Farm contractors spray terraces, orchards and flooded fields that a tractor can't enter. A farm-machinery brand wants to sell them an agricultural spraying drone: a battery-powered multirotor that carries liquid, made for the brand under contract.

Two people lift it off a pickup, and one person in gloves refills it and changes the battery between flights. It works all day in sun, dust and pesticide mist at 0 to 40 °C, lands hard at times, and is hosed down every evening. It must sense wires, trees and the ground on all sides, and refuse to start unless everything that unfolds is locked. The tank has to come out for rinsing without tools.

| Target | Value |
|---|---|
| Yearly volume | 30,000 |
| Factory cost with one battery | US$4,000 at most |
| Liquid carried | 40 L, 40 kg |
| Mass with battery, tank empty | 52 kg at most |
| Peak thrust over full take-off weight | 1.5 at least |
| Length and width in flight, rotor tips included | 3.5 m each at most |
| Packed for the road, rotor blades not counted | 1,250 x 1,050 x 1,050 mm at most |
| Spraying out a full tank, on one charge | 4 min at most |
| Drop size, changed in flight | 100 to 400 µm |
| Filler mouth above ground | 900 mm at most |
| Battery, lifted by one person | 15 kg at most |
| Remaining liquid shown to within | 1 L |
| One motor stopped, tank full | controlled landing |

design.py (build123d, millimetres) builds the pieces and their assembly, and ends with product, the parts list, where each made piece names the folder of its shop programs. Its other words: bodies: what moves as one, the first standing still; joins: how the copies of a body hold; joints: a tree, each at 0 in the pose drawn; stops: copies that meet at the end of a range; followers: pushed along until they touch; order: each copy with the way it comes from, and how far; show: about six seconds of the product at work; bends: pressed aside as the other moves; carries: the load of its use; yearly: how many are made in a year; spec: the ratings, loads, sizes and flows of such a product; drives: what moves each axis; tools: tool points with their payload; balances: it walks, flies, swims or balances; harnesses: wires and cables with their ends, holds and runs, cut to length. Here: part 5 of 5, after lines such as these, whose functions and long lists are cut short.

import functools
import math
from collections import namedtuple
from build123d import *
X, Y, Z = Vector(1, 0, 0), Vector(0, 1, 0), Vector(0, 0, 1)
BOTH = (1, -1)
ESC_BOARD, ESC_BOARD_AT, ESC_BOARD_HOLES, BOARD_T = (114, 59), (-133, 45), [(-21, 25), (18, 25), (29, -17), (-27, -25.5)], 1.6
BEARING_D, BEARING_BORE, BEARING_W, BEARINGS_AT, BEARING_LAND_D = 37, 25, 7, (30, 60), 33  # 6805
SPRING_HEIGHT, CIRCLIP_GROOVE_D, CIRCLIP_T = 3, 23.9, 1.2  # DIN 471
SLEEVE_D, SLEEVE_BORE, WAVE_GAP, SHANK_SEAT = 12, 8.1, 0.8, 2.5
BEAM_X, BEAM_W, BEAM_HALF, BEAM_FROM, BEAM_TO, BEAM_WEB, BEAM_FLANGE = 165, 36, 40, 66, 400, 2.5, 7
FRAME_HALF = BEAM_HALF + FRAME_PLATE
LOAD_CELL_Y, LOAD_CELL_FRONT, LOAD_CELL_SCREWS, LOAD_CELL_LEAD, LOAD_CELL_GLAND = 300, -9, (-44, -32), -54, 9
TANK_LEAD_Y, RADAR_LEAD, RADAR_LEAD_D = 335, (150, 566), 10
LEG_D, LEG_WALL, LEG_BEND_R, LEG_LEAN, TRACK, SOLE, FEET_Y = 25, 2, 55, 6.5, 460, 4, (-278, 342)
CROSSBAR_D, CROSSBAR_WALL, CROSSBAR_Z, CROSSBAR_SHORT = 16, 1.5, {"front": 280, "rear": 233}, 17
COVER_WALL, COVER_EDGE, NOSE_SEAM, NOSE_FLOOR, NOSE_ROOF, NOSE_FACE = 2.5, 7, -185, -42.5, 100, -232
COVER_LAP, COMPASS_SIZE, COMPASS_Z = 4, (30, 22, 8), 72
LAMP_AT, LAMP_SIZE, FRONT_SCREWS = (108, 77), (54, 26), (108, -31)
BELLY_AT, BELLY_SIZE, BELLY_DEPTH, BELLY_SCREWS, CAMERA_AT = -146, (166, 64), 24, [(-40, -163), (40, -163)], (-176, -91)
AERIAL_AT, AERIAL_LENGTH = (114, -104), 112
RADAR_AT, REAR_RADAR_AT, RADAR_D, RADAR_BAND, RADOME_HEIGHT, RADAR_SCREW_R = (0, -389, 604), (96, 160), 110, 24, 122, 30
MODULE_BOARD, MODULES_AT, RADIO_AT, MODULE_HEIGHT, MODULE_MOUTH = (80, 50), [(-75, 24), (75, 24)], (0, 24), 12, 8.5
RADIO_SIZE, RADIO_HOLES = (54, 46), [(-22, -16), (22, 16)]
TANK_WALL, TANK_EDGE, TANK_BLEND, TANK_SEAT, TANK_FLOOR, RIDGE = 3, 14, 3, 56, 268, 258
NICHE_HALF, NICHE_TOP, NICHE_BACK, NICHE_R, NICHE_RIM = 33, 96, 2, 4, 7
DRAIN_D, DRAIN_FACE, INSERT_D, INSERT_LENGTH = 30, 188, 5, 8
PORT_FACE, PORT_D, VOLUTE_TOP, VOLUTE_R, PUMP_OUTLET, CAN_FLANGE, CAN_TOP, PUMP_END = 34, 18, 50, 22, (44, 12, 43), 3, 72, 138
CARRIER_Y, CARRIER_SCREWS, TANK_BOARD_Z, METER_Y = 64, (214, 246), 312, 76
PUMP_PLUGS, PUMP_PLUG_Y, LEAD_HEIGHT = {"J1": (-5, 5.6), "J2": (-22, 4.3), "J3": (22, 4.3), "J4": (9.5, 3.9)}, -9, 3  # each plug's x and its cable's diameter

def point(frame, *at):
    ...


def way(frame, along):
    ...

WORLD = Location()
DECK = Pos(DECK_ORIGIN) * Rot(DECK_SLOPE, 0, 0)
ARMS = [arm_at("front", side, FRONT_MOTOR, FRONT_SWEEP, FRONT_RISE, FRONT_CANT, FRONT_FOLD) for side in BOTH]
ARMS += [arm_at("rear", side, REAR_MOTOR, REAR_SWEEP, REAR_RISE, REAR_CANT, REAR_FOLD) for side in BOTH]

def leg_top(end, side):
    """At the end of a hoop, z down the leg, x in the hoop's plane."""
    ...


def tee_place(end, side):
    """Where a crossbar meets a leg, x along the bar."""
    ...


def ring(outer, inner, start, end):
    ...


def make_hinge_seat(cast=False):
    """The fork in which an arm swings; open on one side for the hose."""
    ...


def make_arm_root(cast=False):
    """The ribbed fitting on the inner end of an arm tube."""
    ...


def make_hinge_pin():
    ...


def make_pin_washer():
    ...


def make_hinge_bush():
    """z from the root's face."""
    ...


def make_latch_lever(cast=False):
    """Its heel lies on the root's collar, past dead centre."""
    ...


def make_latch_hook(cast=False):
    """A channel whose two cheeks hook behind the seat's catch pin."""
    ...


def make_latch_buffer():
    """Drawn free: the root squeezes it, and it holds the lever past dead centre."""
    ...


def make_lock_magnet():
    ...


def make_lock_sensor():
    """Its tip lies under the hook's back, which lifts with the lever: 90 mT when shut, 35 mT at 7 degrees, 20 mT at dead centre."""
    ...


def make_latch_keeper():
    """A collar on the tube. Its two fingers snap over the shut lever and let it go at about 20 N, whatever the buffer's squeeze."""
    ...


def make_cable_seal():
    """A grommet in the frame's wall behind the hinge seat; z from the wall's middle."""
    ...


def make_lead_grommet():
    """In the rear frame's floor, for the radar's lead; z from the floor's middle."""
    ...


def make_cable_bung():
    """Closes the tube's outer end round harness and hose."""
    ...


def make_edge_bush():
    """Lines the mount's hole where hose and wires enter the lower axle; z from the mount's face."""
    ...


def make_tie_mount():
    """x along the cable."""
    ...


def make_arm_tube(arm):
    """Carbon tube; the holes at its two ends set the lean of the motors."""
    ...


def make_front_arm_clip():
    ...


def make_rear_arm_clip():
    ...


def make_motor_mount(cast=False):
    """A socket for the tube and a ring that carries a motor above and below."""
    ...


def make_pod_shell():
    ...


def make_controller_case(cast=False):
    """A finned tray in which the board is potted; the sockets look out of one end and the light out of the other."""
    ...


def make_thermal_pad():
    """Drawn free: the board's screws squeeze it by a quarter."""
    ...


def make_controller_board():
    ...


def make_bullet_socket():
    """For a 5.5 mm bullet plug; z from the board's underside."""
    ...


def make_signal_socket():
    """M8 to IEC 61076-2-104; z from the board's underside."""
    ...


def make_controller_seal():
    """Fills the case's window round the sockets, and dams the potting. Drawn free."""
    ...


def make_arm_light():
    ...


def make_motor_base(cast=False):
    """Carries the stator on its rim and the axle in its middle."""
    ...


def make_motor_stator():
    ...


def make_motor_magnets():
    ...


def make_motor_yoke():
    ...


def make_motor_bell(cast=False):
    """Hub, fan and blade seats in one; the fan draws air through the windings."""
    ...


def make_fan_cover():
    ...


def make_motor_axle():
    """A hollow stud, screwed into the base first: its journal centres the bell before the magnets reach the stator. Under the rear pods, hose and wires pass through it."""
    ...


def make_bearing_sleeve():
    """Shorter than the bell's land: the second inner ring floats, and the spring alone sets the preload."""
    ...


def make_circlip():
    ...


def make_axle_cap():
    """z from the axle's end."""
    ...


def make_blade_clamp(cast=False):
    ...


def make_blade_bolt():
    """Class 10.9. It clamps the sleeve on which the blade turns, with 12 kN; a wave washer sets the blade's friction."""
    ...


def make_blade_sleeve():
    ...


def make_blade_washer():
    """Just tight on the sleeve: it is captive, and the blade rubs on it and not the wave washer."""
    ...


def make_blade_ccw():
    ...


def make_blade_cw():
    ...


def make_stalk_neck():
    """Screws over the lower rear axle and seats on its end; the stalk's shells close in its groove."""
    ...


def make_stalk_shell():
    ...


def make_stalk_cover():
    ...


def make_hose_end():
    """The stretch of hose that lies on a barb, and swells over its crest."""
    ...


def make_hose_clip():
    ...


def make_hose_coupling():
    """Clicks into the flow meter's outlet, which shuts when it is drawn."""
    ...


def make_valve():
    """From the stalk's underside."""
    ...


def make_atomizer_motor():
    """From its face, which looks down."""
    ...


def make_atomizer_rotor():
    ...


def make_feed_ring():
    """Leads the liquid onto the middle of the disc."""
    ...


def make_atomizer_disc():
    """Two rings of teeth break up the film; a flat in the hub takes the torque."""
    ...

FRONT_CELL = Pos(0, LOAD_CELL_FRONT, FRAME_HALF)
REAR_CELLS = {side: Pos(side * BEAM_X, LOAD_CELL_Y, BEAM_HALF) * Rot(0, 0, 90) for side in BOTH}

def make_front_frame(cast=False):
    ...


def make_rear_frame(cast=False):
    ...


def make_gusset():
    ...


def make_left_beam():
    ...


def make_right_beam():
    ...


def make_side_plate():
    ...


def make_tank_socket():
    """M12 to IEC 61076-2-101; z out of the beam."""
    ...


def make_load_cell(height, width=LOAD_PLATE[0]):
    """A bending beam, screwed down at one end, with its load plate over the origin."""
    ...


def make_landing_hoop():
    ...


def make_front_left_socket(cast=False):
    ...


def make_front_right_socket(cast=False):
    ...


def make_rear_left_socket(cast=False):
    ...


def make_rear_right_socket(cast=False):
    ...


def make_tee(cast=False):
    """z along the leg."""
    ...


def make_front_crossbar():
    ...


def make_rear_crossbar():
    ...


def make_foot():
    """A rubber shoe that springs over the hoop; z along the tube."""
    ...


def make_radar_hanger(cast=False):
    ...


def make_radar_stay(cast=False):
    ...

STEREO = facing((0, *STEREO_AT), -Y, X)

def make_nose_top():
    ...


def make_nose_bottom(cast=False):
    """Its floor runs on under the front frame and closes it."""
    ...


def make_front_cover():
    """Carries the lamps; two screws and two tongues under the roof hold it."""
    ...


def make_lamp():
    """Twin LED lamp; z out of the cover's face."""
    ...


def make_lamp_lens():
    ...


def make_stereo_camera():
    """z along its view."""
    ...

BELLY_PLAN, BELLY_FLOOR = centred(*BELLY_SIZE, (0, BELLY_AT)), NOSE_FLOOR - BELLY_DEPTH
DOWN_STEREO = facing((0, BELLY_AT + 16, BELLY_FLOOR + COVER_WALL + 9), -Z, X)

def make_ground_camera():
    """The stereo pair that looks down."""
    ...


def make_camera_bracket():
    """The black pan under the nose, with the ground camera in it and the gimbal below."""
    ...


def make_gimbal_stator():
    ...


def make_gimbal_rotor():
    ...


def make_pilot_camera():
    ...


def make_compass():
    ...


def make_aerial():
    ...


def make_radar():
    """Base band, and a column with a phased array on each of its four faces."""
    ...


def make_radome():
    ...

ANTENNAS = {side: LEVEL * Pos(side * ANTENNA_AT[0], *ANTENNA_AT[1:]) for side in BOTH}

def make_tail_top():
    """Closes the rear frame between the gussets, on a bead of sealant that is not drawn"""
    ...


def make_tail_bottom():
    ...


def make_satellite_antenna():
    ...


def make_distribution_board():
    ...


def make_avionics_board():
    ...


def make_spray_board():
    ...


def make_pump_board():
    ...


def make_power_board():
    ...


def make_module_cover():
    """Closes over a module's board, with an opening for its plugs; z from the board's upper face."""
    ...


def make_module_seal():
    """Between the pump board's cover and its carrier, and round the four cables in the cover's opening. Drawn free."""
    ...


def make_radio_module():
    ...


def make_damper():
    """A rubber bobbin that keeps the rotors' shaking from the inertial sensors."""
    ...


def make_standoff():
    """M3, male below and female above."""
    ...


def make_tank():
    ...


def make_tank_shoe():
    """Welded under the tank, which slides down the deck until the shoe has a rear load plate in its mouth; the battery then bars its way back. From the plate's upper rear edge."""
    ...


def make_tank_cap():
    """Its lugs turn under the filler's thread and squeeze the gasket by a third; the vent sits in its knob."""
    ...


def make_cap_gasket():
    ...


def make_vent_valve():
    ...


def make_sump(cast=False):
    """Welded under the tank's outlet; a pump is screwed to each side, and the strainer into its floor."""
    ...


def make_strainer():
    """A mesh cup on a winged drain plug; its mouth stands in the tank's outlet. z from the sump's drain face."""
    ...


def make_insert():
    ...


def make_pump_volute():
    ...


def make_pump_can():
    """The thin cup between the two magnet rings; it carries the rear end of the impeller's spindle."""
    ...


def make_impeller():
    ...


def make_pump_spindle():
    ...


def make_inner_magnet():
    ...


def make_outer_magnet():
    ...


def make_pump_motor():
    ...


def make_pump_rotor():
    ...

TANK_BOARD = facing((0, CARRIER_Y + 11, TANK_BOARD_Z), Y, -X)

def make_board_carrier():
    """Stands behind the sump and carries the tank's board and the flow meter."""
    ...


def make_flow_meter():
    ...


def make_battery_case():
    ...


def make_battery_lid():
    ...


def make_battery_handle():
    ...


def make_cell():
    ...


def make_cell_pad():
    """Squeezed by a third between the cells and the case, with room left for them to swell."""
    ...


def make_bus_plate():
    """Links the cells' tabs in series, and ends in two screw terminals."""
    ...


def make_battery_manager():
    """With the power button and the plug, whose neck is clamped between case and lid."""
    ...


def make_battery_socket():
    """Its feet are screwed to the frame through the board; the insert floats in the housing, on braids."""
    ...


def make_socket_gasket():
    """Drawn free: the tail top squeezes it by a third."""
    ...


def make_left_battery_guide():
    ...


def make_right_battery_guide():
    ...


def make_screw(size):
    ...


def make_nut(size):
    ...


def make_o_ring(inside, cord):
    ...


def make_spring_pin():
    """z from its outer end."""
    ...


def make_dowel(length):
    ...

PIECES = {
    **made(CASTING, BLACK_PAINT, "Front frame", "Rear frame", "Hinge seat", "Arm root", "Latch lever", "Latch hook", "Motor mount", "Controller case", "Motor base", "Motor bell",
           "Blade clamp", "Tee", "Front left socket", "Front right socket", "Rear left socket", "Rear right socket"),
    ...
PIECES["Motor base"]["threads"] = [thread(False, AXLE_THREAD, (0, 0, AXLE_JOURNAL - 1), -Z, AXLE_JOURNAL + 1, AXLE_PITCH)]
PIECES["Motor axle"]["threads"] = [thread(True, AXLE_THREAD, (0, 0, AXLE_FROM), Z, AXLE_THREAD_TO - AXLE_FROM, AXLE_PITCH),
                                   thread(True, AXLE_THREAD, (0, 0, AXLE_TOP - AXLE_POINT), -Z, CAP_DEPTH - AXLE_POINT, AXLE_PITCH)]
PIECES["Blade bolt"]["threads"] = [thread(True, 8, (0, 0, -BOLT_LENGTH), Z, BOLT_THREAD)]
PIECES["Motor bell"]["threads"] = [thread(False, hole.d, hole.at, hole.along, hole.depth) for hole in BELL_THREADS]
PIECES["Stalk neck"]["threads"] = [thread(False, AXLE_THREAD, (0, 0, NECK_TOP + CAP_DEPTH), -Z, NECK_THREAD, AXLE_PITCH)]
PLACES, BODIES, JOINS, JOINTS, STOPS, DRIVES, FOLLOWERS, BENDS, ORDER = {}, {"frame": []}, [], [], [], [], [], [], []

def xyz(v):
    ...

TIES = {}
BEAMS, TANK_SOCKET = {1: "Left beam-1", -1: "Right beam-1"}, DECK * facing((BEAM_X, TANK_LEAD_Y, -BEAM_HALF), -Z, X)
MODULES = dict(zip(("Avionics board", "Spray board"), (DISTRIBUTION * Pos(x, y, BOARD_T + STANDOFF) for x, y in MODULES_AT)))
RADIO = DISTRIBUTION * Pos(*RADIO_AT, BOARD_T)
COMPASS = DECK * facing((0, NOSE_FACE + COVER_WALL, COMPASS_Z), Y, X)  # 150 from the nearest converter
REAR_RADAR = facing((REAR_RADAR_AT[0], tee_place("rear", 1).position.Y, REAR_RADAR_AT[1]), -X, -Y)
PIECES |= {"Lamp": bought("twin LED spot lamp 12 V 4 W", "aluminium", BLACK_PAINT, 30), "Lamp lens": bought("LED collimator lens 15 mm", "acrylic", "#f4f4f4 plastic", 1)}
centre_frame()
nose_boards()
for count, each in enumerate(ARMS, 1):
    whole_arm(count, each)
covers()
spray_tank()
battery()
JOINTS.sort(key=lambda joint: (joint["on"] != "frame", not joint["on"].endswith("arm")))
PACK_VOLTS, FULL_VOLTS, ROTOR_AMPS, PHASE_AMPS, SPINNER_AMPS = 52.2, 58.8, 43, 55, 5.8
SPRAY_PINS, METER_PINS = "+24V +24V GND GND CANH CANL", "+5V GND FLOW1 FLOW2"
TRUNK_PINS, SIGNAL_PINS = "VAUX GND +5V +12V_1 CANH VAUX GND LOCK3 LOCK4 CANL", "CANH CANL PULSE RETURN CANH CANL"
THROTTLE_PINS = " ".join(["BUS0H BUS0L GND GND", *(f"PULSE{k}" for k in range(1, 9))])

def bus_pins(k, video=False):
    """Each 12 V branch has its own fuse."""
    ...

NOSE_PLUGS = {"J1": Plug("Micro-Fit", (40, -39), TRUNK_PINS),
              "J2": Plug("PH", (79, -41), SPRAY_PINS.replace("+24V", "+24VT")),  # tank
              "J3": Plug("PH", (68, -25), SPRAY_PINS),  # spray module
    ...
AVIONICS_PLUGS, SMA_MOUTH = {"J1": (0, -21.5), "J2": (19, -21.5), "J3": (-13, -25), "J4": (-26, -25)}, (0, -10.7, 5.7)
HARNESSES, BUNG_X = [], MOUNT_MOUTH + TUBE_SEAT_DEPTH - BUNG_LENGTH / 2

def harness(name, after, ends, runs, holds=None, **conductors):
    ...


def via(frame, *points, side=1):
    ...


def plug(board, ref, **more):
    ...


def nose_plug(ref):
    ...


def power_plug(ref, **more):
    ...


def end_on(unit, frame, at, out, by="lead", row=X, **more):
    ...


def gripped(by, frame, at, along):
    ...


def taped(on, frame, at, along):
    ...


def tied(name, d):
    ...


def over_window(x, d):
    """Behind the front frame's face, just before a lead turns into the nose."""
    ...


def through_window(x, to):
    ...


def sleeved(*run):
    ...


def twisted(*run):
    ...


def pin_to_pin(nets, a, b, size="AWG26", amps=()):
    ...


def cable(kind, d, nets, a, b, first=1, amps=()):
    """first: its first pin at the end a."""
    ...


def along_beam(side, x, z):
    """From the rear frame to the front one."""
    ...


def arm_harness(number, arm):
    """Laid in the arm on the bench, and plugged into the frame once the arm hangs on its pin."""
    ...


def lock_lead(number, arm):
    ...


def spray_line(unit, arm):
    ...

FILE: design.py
def tank_lead(name, unit, ref, kind, nets, amps, run, holds=None):
    """A jacketed cable through the seal of the pump board's cover."""
    x, d = PUMP_PLUGS[ref]
    seal = gripped("Module seal-1", TANK_BOARD, (x, -MODULE_BOARD[1] / 2 - 2, BOARD_T + LEAD_HEIGHT), Y)
    harness(name, "Pump board-1", {"unit": unit, "board": plug("Pump board-1", ref, keyed="by its hole in the seal", fitted_in_place=True)}, [["unit", *run, "seal", 11.4, "board"]],
            {"seal": seal, **(holds or {})}, cables=[cable(kind, d, nets, "board", "unit", amps=amps)])


def unit_lead(name, after, unit, ref, run, holds=None, amps=0.3):
    nets = NOSE_PLUGS[ref].pins
    harness(name, after, {"unit": unit, "board": nose_plug(ref)}, [twisted("unit", *run, "board")], holds, wires=pin_to_pin(nets, "board", "unit", amps=[amps] * 2))


def coax(name, after, antenna, socket, run, holds=None):
    harness(name, after, {"antenna": antenna, "socket": socket | {"keyed": "by the length of its lead"}}, [["antenna", *run, "socket"]], holds,
            cables=[{"kind": "coax RG178", "d": 1.8, "from": "antenna", "to": "socket"}])


def body_harnesses():
    harness("trunk", "@nose boards", {"power": power_plug("J2"), "nose": nose_plug("J1")},
            [sleeved("power", 220, *via(DECK, (84, 604, 20), (130, 604, 14), (156, 570, -10)), "floor", 535, *along_beam(1, -6, -18), "roof",
                     110, *via(DECK, (76, -34, 18)), "window", 115, *via(DECK, (48, -66, -24), (44, -100, -28), (40, -112, -14)), "nose")],
            {"floor": tied(("trunk", "rear", 1), 7), "roof": tied(("trunk", "front", 1), 7), "window": over_window(48, 7)},
            wires=pin_to_pin(TRUNK_PINS, "power", "nose", "AWG22", (2.5, 2.5, 0.1, 1, 0.1, 2.5, 2.5)))
    harness("throttle", "@nose boards", {"power": power_plug("J8"), "nose": plug("Avionics board-1", "J2")},
            [["power", 230, *via(DECK, (84, 600, 22), (130, 604, 14), (156, 570, -10), side=-1), "floor", 535, *along_beam(-1, -6, -18), "roof",
              195, *via(DECK, (72, -32, 6), (66, -60, -23), (60, -84, -22), side=-1), "nose"]],
            {"floor": tied(("trunk", "rear", -1), 5.3), "roof": tied(("trunk", "front", -1), 5.3)}, cables=[cable("12x0.08 screened twisted-pair cable", 5.3, THROTTLE_PINS, "nose", "power")])
    supply = [1.9] * 4
    harness("tank feed", "@nose boards", {"nose": nose_plug("J2") | {"fitted_in_place": True}, "socket": end_on("Tank socket-1", TANK_SOCKET, (0, 0, -9), -Z)},
            [twisted("nose", 95, *through_window(66, 79)[::-1], "window", 95, "roof", 385, *via(DECK, (160, 70, 22), (170, 200, 20), (BEAM_X + 8, TANK_LEAD_Y - 24, -6)), "socket")],
            {"window": over_window(66, 4.6), "roof": tied(("tank", "front", 1), 4.6)}, wires=pin_to_pin(NOSE_PLUGS["J2"].pins, "nose", "socket", "AWG24", supply))
    tank_lead("tank", end_on("Tank socket-1", TANK_SOCKET, (0, 0, 12), Z, "M12 8", after="@tank"), "J1", "6x0.22 twisted-pair cable", SPRAY_PINS, supply,
              [265, *via(WORLD, (160, 74, 420), (104, 80, 366), (50, 92, 356)), "cover", 87, *via(WORLD, (26, 96, 276), (12, 90, 264))], {"cover": tied("tank", 5.6) | {"after": TIES["tank"][0]}})
    tank_lead("flow meter", end_on("Flow meter-1", WORLD, (-PUMP_PLUGS["J4"][0], METER_Y + 4, 258), Z), "J4", "4x0.14 cable", METER_PINS, (0.1, 0.1), [27.2])
    harness("spray module", "@nose boards", {"nose": nose_plug("J3"), "module": plug("Spray board-1", "J1")}, [["nose", 30, "module"]], wires=pin_to_pin(SPRAY_PINS, "nose", "module", "AWG24", [0.25] * 4))
    unit_lead("compass", "@nose top", end_on("Compass-1", COMPASS, (8, 0, COMPASS_SIZE[2]), Z), "J17", [205, *via(DECK, (10, -186, 24), (16, -136, -2))], amps=0.03)
    unit_lead("avionics", "@nose boards", plug("Avionics board-1", "J1"), "J4", [32])
    unit_lead("radio", "@nose boards", end_on("Radio module-1", DECK * RADIO, (0, -RADIO_SIZE[1] / 2, 11), -Y, "JST GH 6"), "J5", [32], amps=0.5)
    lead = (LOAD_CELL_LEAD, 0, -LOAD_CELL_GLAND)
    unit_lead("front load cell", "@nose boards", end_on("Front load cell-1", DECK * FRONT_CELL, lead, -Z), "J14", [75, "window", 100, *through_window(-51, -46)], {"window": over_window(-51, 2.7)}, 0.01)
    for unit, side in enumerate(BOTH, 1):
        hand = "left" if side > 0 else "right"
        unit_lead(f"{hand} load cell", "@nose boards", end_on(f"Rear load cell-{unit}", DECK * REAR_CELLS[side], lead, -Z), f"J{14 + unit}",
                  [250, *via(DECK, (160, 200, 20), (154, 70, 28), side=side), "roof", 120, *via(DECK, (76, -26, 20), side=side), "window", 95, *through_window(side * 58, side * 61)],
                  {"roof": taped("Front frame-1", DECK, (side * 118, 22, BEAM_HALF - 1.5), Vector(side, 1.3)), "window": over_window(side * 58, 2.7)}, 0.01)
        unit_lead(f"{hand} lamp", "@nose top", end_on(f"Lamp-{unit}", DECK, (side * LAMP_AT[0], NOSE_FACE + 14, LAMP_AT[1]), Y), f"J{9 + unit}",
                  [200, *via(DECK, (112, -170, 14), (112, -130, -12), side=side)])
        coax(f"{hand} aerial", "@nose bottom", end_on(f"Aerial-{unit}", DECK, (side * AERIAL_AT[0], AERIAL_AT[1], NOSE_FLOOR + 10), Z),
             end_on("Radio module-1", DECK * RADIO, (side * 20, -10, 14), Z, "SMA"),
             [175, *via(DECK, (96, -120, 20), (44, -134, 48), side=side)])
        socket = end_on("Avionics board-1", DECK * MODULES["Avionics board"], Vector(AVIONICS_PLUGS[f"J{2 + unit}"]) + Vector(SMA_MOUTH), -Y, "SMA")
        holds = {"floor": tied(("antenna", "rear", side), 1.8), "roof": tied(("antenna", "front", side), 1.8)}
        if side > 0:
            holds["wall"] = taped("Front frame-1", DECK, (0, -2.9, 10), X)
            nose = [165, *via(DECK, (100, -40, 15), (40, -12, 10)), "wall", 172, *via(DECK, (-40, -10, 4), (-74, -44, -20), (-78, -62, -24), (-86, -84, -14))]
        else:
            nose = [160, *via(DECK, (-100, -42, 0), (-86, -60, -24), (-98, -84, -18))]
        coax(f"{hand} satellite antenna", "@nose boards", end_on(f"Satellite antenna-{unit}", DECK * ANTENNAS[side], (0, 0, -10), -Z, "SMA"), socket,
             [165, *via(DECK, (156, 580, 10), (164, 560, -26), side=side), "floor", 545, *along_beam(side, 10, -24), "roof", *nose], holds)
    unit_lead("front radar", "@nose top", end_on("Radar-2", Pos(RADAR_AT), (0, 0, 0), -Z), "J6", [150, *via(DECK, (-10, -112, 96), (-46, -112, 40))], amps=1)
    unit_lead("stereo camera", "@nose top", end_on("Stereo camera-1", DECK * STEREO, (-30, 0, -8), -Z), "J7", [150, *via(DECK, (-32, -140, 90), (-32, -124, 30))])
    unit_lead("ground camera", "@nose bottom", end_on("Ground camera-1", DECK * DOWN_STEREO, (-4, 5, -6), -Z), "J8", [80])
    unit_lead("gimbal", "@nose bottom", end_on("Gimbal stator-1", DECK, (24, CAMERA_AT[0] + 17, BELLY_FLOOR), Z), "J9", [115, *via(DECK, (14, -152, -50), (5, -144, -38))])
    leg, bar = leg_top("rear", 1), tee_place("rear", 1)
    harness("rear radar", "@landing gear", {"radar": end_on("Radar-1", REAR_RADAR, (0, 0, 0), -Z), "board": power_plug("J3", fitted_in_place=True)},
            [sleeved("radar", 100, "bar", 115, "leg 3", 92, "leg 2", 92, "leg 1", 235, *via(DECK, (*RADAR_LEAD, -70), (*RADAR_LEAD, -30), (136, 582, 6), (112, 595, 6)), "board")],
            {"bar": {"tie": "Rear crossbar-1", "at": xyz(point(bar, 60, 0, 0) + Y * (CROSSBAR_D / 2 + 2)), "along": xyz(X)},
             **{f"leg {k}": {"tie": "Landing hoop-1", "at": xyz(point(leg, LEG_D / 2 + 2, 0, 90 * k)), "along": xyz(way(leg, Z))} for k in (1, 2, 3)}},
            wires=pin_to_pin(bus_pins(1), "board", "radar", amps=(1, 1)))


body_harnesses()
for count, each in enumerate(ARMS, 1):
    lock_lead(count, each)
    arm_harness(count, each)
for count, each in enumerate(ARMS[2:], 1):
    spray_line(count, each)


def copies(piece, part):
    return [place * part for place in PLACES[piece]]


if __name__ == "__main__":
    assembly = Compound(children=[
        *copies("Front frame", make_front_frame()),  # Front frame
        *copies("Left beam", make_left_beam()),  # Left beam
        *copies("Right beam", make_right_beam()),  # Right beam
        *copies("Rear frame", make_rear_frame()),  # Rear frame
        *copies("Frame pin", make_spring_pin()),  # Frame pin
        *copies("Side plate", make_side_plate()),  # Side plate
        *copies("Lead grommet", make_lead_grommet()),  # Lead grommet
        *copies("Tank socket", make_tank_socket()),  # Tank socket
        *copies("Hinge seat", make_hinge_seat()),  # Hinge seat
        *copies("Cable seal", make_cable_seal()),  # Cable seal
        *copies("Lock sensor", make_lock_sensor()),  # Lock sensor
        *copies("Latch buffer", make_latch_buffer()),  # Latch buffer
        *copies("Catch pin", make_dowel(80)),  # Catch pin
        *copies("Front arm clip", make_front_arm_clip()),  # Front arm clip
        *copies("Rear arm clip", make_rear_arm_clip()),  # Rear arm clip
        *copies("Front load cell", make_load_cell(NICHE_TOP - FRAME_HALF, 2 * (NICHE_HALF - NICHE_R))),  # Front load cell
        *copies("Rear load cell", make_load_cell(TANK_SEAT - BEAM_HALF)),  # Rear load cell
        *copies("Left battery guide", make_left_battery_guide()),  # Left battery guide
        *copies("Right battery guide", make_right_battery_guide()),  # Right battery guide
        *copies("Tie mount", make_tie_mount()),  # Tie mount
        *copies("Power board", make_power_board()),  # Power board
        *copies("Battery socket", make_battery_socket()),  # Battery socket
        *copies("Socket gasket", make_socket_gasket()),  # Socket gasket
        *copies("Standoff", make_standoff()),  # Standoff
        *copies("Damper", make_damper()),  # Damper
        *copies("Distribution board", make_distribution_board()),  # Distribution board
        *copies("Avionics board", make_avionics_board()),  # Avionics board
        *copies("Module cover", make_module_cover()),  # Module cover
        *copies("Spray board", make_spray_board()),  # Spray board
        *copies("Radio module", make_radio_module()),  # Radio module
        *copies("Front left tube", make_arm_tube(ARMS[0])),  # Front left tube
        *copies("Arm root", make_arm_root()),  # Arm root
        *copies("Cable bung", make_cable_bung()),  # Cable bung
        *copies("Motor mount", make_motor_mount()),  # Motor mount
        *copies("Latch lever", make_latch_lever()),  # Latch lever
        *copies("Lever pin", make_dowel(32)),  # Lever pin
        *copies("Controller case", make_controller_case()),  # Controller case
        *copies("Thermal pad", make_thermal_pad()),  # Thermal pad
        *copies("Controller board", make_controller_board()),  # Controller board
        *copies("Bullet socket", make_bullet_socket()),  # Bullet socket
        *copies("Signal socket", make_signal_socket()),  # Signal socket
        *copies("Controller seal", make_controller_seal()),  # Controller seal
        *copies("Red light", make_arm_light()),  # Red light
        *copies("Motor base", make_motor_base()),  # Motor base
        *copies("Motor stator", make_motor_stator()),  # Motor stator
        *copies("Motor bell", make_motor_bell()),  # Motor bell
        *copies("Bearing outer ring", ring(BEARING_D, 29.3, 0, BEARING_W)),  # Bearing outer ring
        *copies("Bearing inner ring", ring(28.8, BEARING_BORE, 0, BEARING_W)),  # Bearing inner ring
        *copies("Bearing spring", ring(28.8, BEARING_BORE + 0.2, 0, SPRING_HEIGHT)),  # Bearing spring
        *copies("Circlip", make_circlip()),  # Circlip
        *copies("Motor yoke", make_motor_yoke()),  # Motor yoke
        *copies("Motor magnets", make_motor_magnets()),  # Motor magnets
        *copies("Motor axle", make_motor_axle()),  # Motor axle
        *copies("Axle cap", make_axle_cap()),  # Axle cap
        *copies("Bearing sleeve", make_bearing_sleeve()),  # Bearing sleeve
        *copies("Blade sleeve", make_blade_sleeve()),  # Blade sleeve
        *copies("Wave washer", ring(24, 13, 0, WAVE_GAP)),  # Wave washer
        *copies("Fan cover", make_fan_cover()),  # Fan cover
        *copies("Blade washer", make_blade_washer()),  # Blade washer
        *copies("Blade CW", make_blade_cw()),  # Blade CW
        *copies("Blade clamp", make_blade_clamp()),  # Blade clamp
        *copies("Blade bolt", make_blade_bolt()),  # Blade bolt
        *copies("Blade CCW", make_blade_ccw()),  # Blade CCW
        *copies("Hinge bush", make_hinge_bush()),  # Hinge bush
        *copies("Latch keeper", make_latch_keeper()),  # Latch keeper
        *copies("Hinge pin", make_hinge_pin()),  # Hinge pin
        *copies("Pin washer", make_pin_washer()),  # Pin washer
        *copies("Latch hook", make_latch_hook()),  # Latch hook
        *copies("Lock magnet", make_lock_magnet()),  # Lock magnet
        *copies("Hook pin", make_dowel(45)),  # Hook pin
        *copies("Pod shell", make_pod_shell()),  # Pod shell
        *copies("Front right tube", make_arm_tube(ARMS[1])),  # Front right tube
        *copies("Rear left tube", make_arm_tube(ARMS[2])),  # Rear left tube
        *copies("Edge bush", make_edge_bush()),  # Edge bush
        *copies("Green light", make_arm_light()),  # Green light
        *copies("Stalk neck", make_stalk_neck()),  # Stalk neck
        *copies("Stalk shell", make_stalk_shell()),  # Stalk shell
        *copies("Valve", make_valve()),  # Valve
        *copies("Hose clip", make_hose_clip()),  # Hose clip
        *copies("Hose end", make_hose_end()),  # Hose end
        *copies("Hose coupling", make_hose_coupling()),  # Hose coupling
        *copies("Atomizer motor", make_atomizer_motor()),  # Atomizer motor
        *copies("Atomizer rotor", make_atomizer_rotor()),  # Atomizer rotor
        *copies("Feed ring", make_feed_ring()),  # Feed ring
        *copies("Atomizer disc", make_atomizer_disc()),  # Atomizer disc
        *copies("Stalk cover", make_stalk_cover()),  # Stalk cover
        *copies("Rear right tube", make_arm_tube(ARMS[3])),  # Rear right tube
        *copies("Gusset", make_gusset()),  # Gusset
        *copies("Tail bottom", make_tail_bottom()),  # Tail bottom
        *copies("Rear crossbar", make_rear_crossbar()),  # Rear crossbar
        *copies("Radar hanger", make_radar_hanger()),  # Radar hanger
        *copies("Radar", make_radar()),  # Radar
        *copies("Radome", make_radome()),  # Radome
        *copies("Radar stay", make_radar_stay()),  # Radar stay
        *copies("Landing hoop", make_landing_hoop()),  # Landing hoop
        *copies("Foot", make_foot()),  # Foot
        *copies("Tee", make_tee()),  # Tee
        *copies("Front left socket", make_front_left_socket()),  # Front left socket
        *copies("Rear left socket", make_rear_left_socket()),  # Rear left socket
        *copies("Front crossbar", make_front_crossbar()),  # Front crossbar
        *copies("Front right socket", make_front_right_socket()),  # Front right socket
        *copies("Rear right socket", make_rear_right_socket()),  # Rear right socket
        *copies("Tail top", make_tail_top()),  # Tail top
        *copies("Satellite antenna", make_satellite_antenna()),  # Satellite antenna
        *copies("Camera bracket", make_camera_bracket()),  # Camera bracket
        *copies("Ground camera", make_ground_camera()),  # Ground camera
        *copies("Gimbal stator", make_gimbal_stator()),  # Gimbal stator
        *copies("Gimbal rotor", make_gimbal_rotor()),  # Gimbal rotor
        *copies("Pilot camera", make_pilot_camera()),  # Pilot camera
        *copies("Nose bottom", make_nose_bottom()),  # Nose bottom
        *copies("Aerial", make_aerial()),  # Aerial
        *copies("Nose top", make_nose_top()),  # Nose top
        *copies("Stereo camera", make_stereo_camera()),  # Stereo camera
        *copies("Front cover", make_front_cover()),  # Front cover
        *copies("Lamp", make_lamp()),  # Lamp
        *copies("Lamp lens", make_lamp_lens()),  # Lamp lens
        *copies("Compass", make_compass()),  # Compass
        *copies("Tank", make_tank()),  # Tank
        *copies("Tank shoe", make_tank_shoe()),  # Tank shoe
        *copies("Insert", make_insert()),  # Insert
        *copies("Strainer", make_strainer()),  # Strainer
        *copies("Drain seal", make_o_ring(DRAIN_D, 2)),  # Drain seal
        *copies("Sump", make_sump()),  # Sump
        *copies("Port seal", make_o_ring(PORT_D, 2)),  # Port seal
        *copies("Pump volute", make_pump_volute()),  # Pump volute
        *copies("Pump seal", make_o_ring(2 * VOLUTE_R, 2)),  # Pump seal
        *copies("Impeller", make_impeller()),  # Impeller
        *copies("Inner magnet", make_inner_magnet()),  # Inner magnet

        *copies("Pump can", make_pump_can()),  # Pump can
        *copies("Pump spindle", make_pump_spindle()),  # Pump spindle
        *copies("Pump motor", make_pump_motor()),  # Pump motor
        *copies("Pump rotor", make_pump_rotor()),  # Pump rotor
        *copies("Outer magnet", make_outer_magnet()),  # Outer magnet
        *copies("Board carrier", make_board_carrier()),  # Board carrier
        *copies("Flow meter", make_flow_meter()),  # Flow meter
        *copies("Pump board", make_pump_board()),  # Pump board
        *copies("Module seal", make_module_seal()),  # Module seal
        *copies("Tank cap", make_tank_cap()),  # Tank cap
        *copies("Cap gasket", make_cap_gasket()),  # Cap gasket
        *copies("Vent valve", make_vent_valve()),  # Vent valve
        *copies("Battery case", make_battery_case()),  # Battery case
        *copies("Cell", make_cell()),  # Cell
        *copies("Bus plate", make_bus_plate()),  # Bus plate
        *copies("Cell pad", make_cell_pad()),  # Cell pad
        *copies("Battery manager", make_battery_manager()),  # Battery manager
        *copies("Battery lid", make_battery_lid()),  # Battery lid
        *copies("Battery handle", make_battery_handle()),  # Battery handle
        *copies("Button screw M3x5", make_screw("ISO7380 M3x5")),  # Button screw M3x5
        *copies("Button screw M3x12", make_screw("ISO7380 M3x12")),  # Button screw M3x12
        *copies("Button screw M3x20", make_screw("ISO7380 M3x20")),  # Button screw M3x20
        *copies("Button screw M3x25", make_screw("ISO7380 M3x25")),  # Button screw M3x25
        *copies("Button screw M3x6", make_screw("ISO7380 M3x6")),  # Button screw M3x6
        *copies("Button screw M3x8", make_screw("ISO7380 M3x8")),  # Button screw M3x8
        *copies("Button screw M4x10", make_screw("ISO7380 M4x10")),  # Button screw M4x10
        *copies("Button screw M4x16", make_screw("ISO7380 M4x16")),  # Button screw M4x16
        *copies("Button screw M4x20", make_screw("ISO7380 M4x20")),  # Button screw M4x20
        *copies("Button screw M4x30", make_screw("ISO7380 M4x30")),  # Button screw M4x30
        *copies("Button screw M4x40", make_screw("ISO7380 M4x40")),  # Button screw M4x40
        *copies("Button screw M4x8", make_screw("ISO7380 M4x8")),  # Button screw M4x8
        *copies("Button screw M5x12", make_screw("ISO7380 M5x12")),  # Button screw M5x12
        *copies("Button screw M5x35", make_screw("ISO7380 M5x35")),  # Button screw M5x35
        *copies("Button screw M5x8", make_screw("ISO7380 M5x8")),  # Button screw M5x8
        *copies("Button screw M6x10", make_screw("ISO7380 M6x10")),  # Button screw M6x10
        *copies("Button screw M6x12", make_screw("ISO7380 M6x12")),  # Button screw M6x12
        *copies("Cap screw M3x8", make_screw("ISO4762 M3x8")),  # Cap screw M3x8
        *copies("Cap screw M5x12", make_screw("ISO4762 M5x12")),  # Cap screw M5x12
        *copies("Cap screw M5x14", make_screw("ISO4762 M5x14")),  # Cap screw M5x14
        *copies("Cap screw M6x22", make_screw("ISO4762 M6x22")),  # Cap screw M6x22
        *copies("Lock nut M4", make_nut("ISO10511 M4")),  # Lock nut M4
        *copies("Lock nut M6", make_nut("ISO10511 M6")),  # Lock nut M6
        *copies("Nut M3", make_nut("ISO4032 M3")),  # Nut M3
        *copies("Tapping screw 2.9x13", make_screw("TAPPING 2.9x13")),  # Tapping screw 2.9x13
        *copies("Tapping screw 2.9x22", make_screw("TAPPING 2.9x22")),  # Tapping screw 2.9x22
        *copies("Tapping screw 2.9x9.5", make_screw("TAPPING 2.9x9.5")),  # Tapping screw 2.9x9.5
        *copies("Tapping screw 3.9x13", make_screw("TAPPING 3.9x13")),  # Tapping screw 3.9x13
        *copies("Tapping screw 4.2x16", make_screw("TAPPING 4.2x16")),  # Tapping screw 4.2x16
        *copies("Thin nut M8", make_nut("ISO4035 M8")),  # Thin nut M8
    ])

SPINNING = {drive["joint"]: drive["speed"] for drive in DRIVES if drive["joint"] != "camera tilt"}
PEAK_THRUST = 420  # N from a rotor pair at 2100 rpm; hovering with a full tank takes 245
ROTORS = [joint for joint in SPINNING if joint.endswith("rotor")]

product = {
    "name": "Coaxial crop-spraying drone, 40 L",
    "yearly": 30000,
    "pieces": PIECES,
    "bodies": BODIES,
    "joins": JOINS,
    "joints": JOINTS,
    "stops": STOPS,
    "followers": FOLLOWERS,
    "bends": BENDS,
    "drives": DRIVES,
    "tools": [{"on": "Tank-1", "at": [0, -100, 540], "payload_kg": 40}],
    "carries": [{"on": ["Tank-1"], "newtons": 400}],
    "balances": True,
    "harnesses": HARNESSES,
    "order": ORDER,
    "show": [{"move": dict.fromkeys(ROTORS, 90), "seconds": 1.2},
             {"light": True, "seconds": 0.3},
             {"move": {**dict.fromkeys(SPINNING, 405), "camera tilt": 80}, "seconds": 1.6, "steady": True},
             {"move": {**dict.fromkeys(SPINNING, 720), "camera tilt": 0}, "seconds": 1.6, "steady": True}],
    "spec": {"grams": 52000, "size": [None, None, 820], "volts": PACK_VOLTS,  # with the battery, the tank empty
             "loads": [{"on": f"Motor mount-{k}", "newtons": PEAK_THRUST, "way": xyz(way(pod, Z)), "at": xyz(pod.position)} for k, pod in enumerate(PLACES["Motor mount"], 1)]},
}
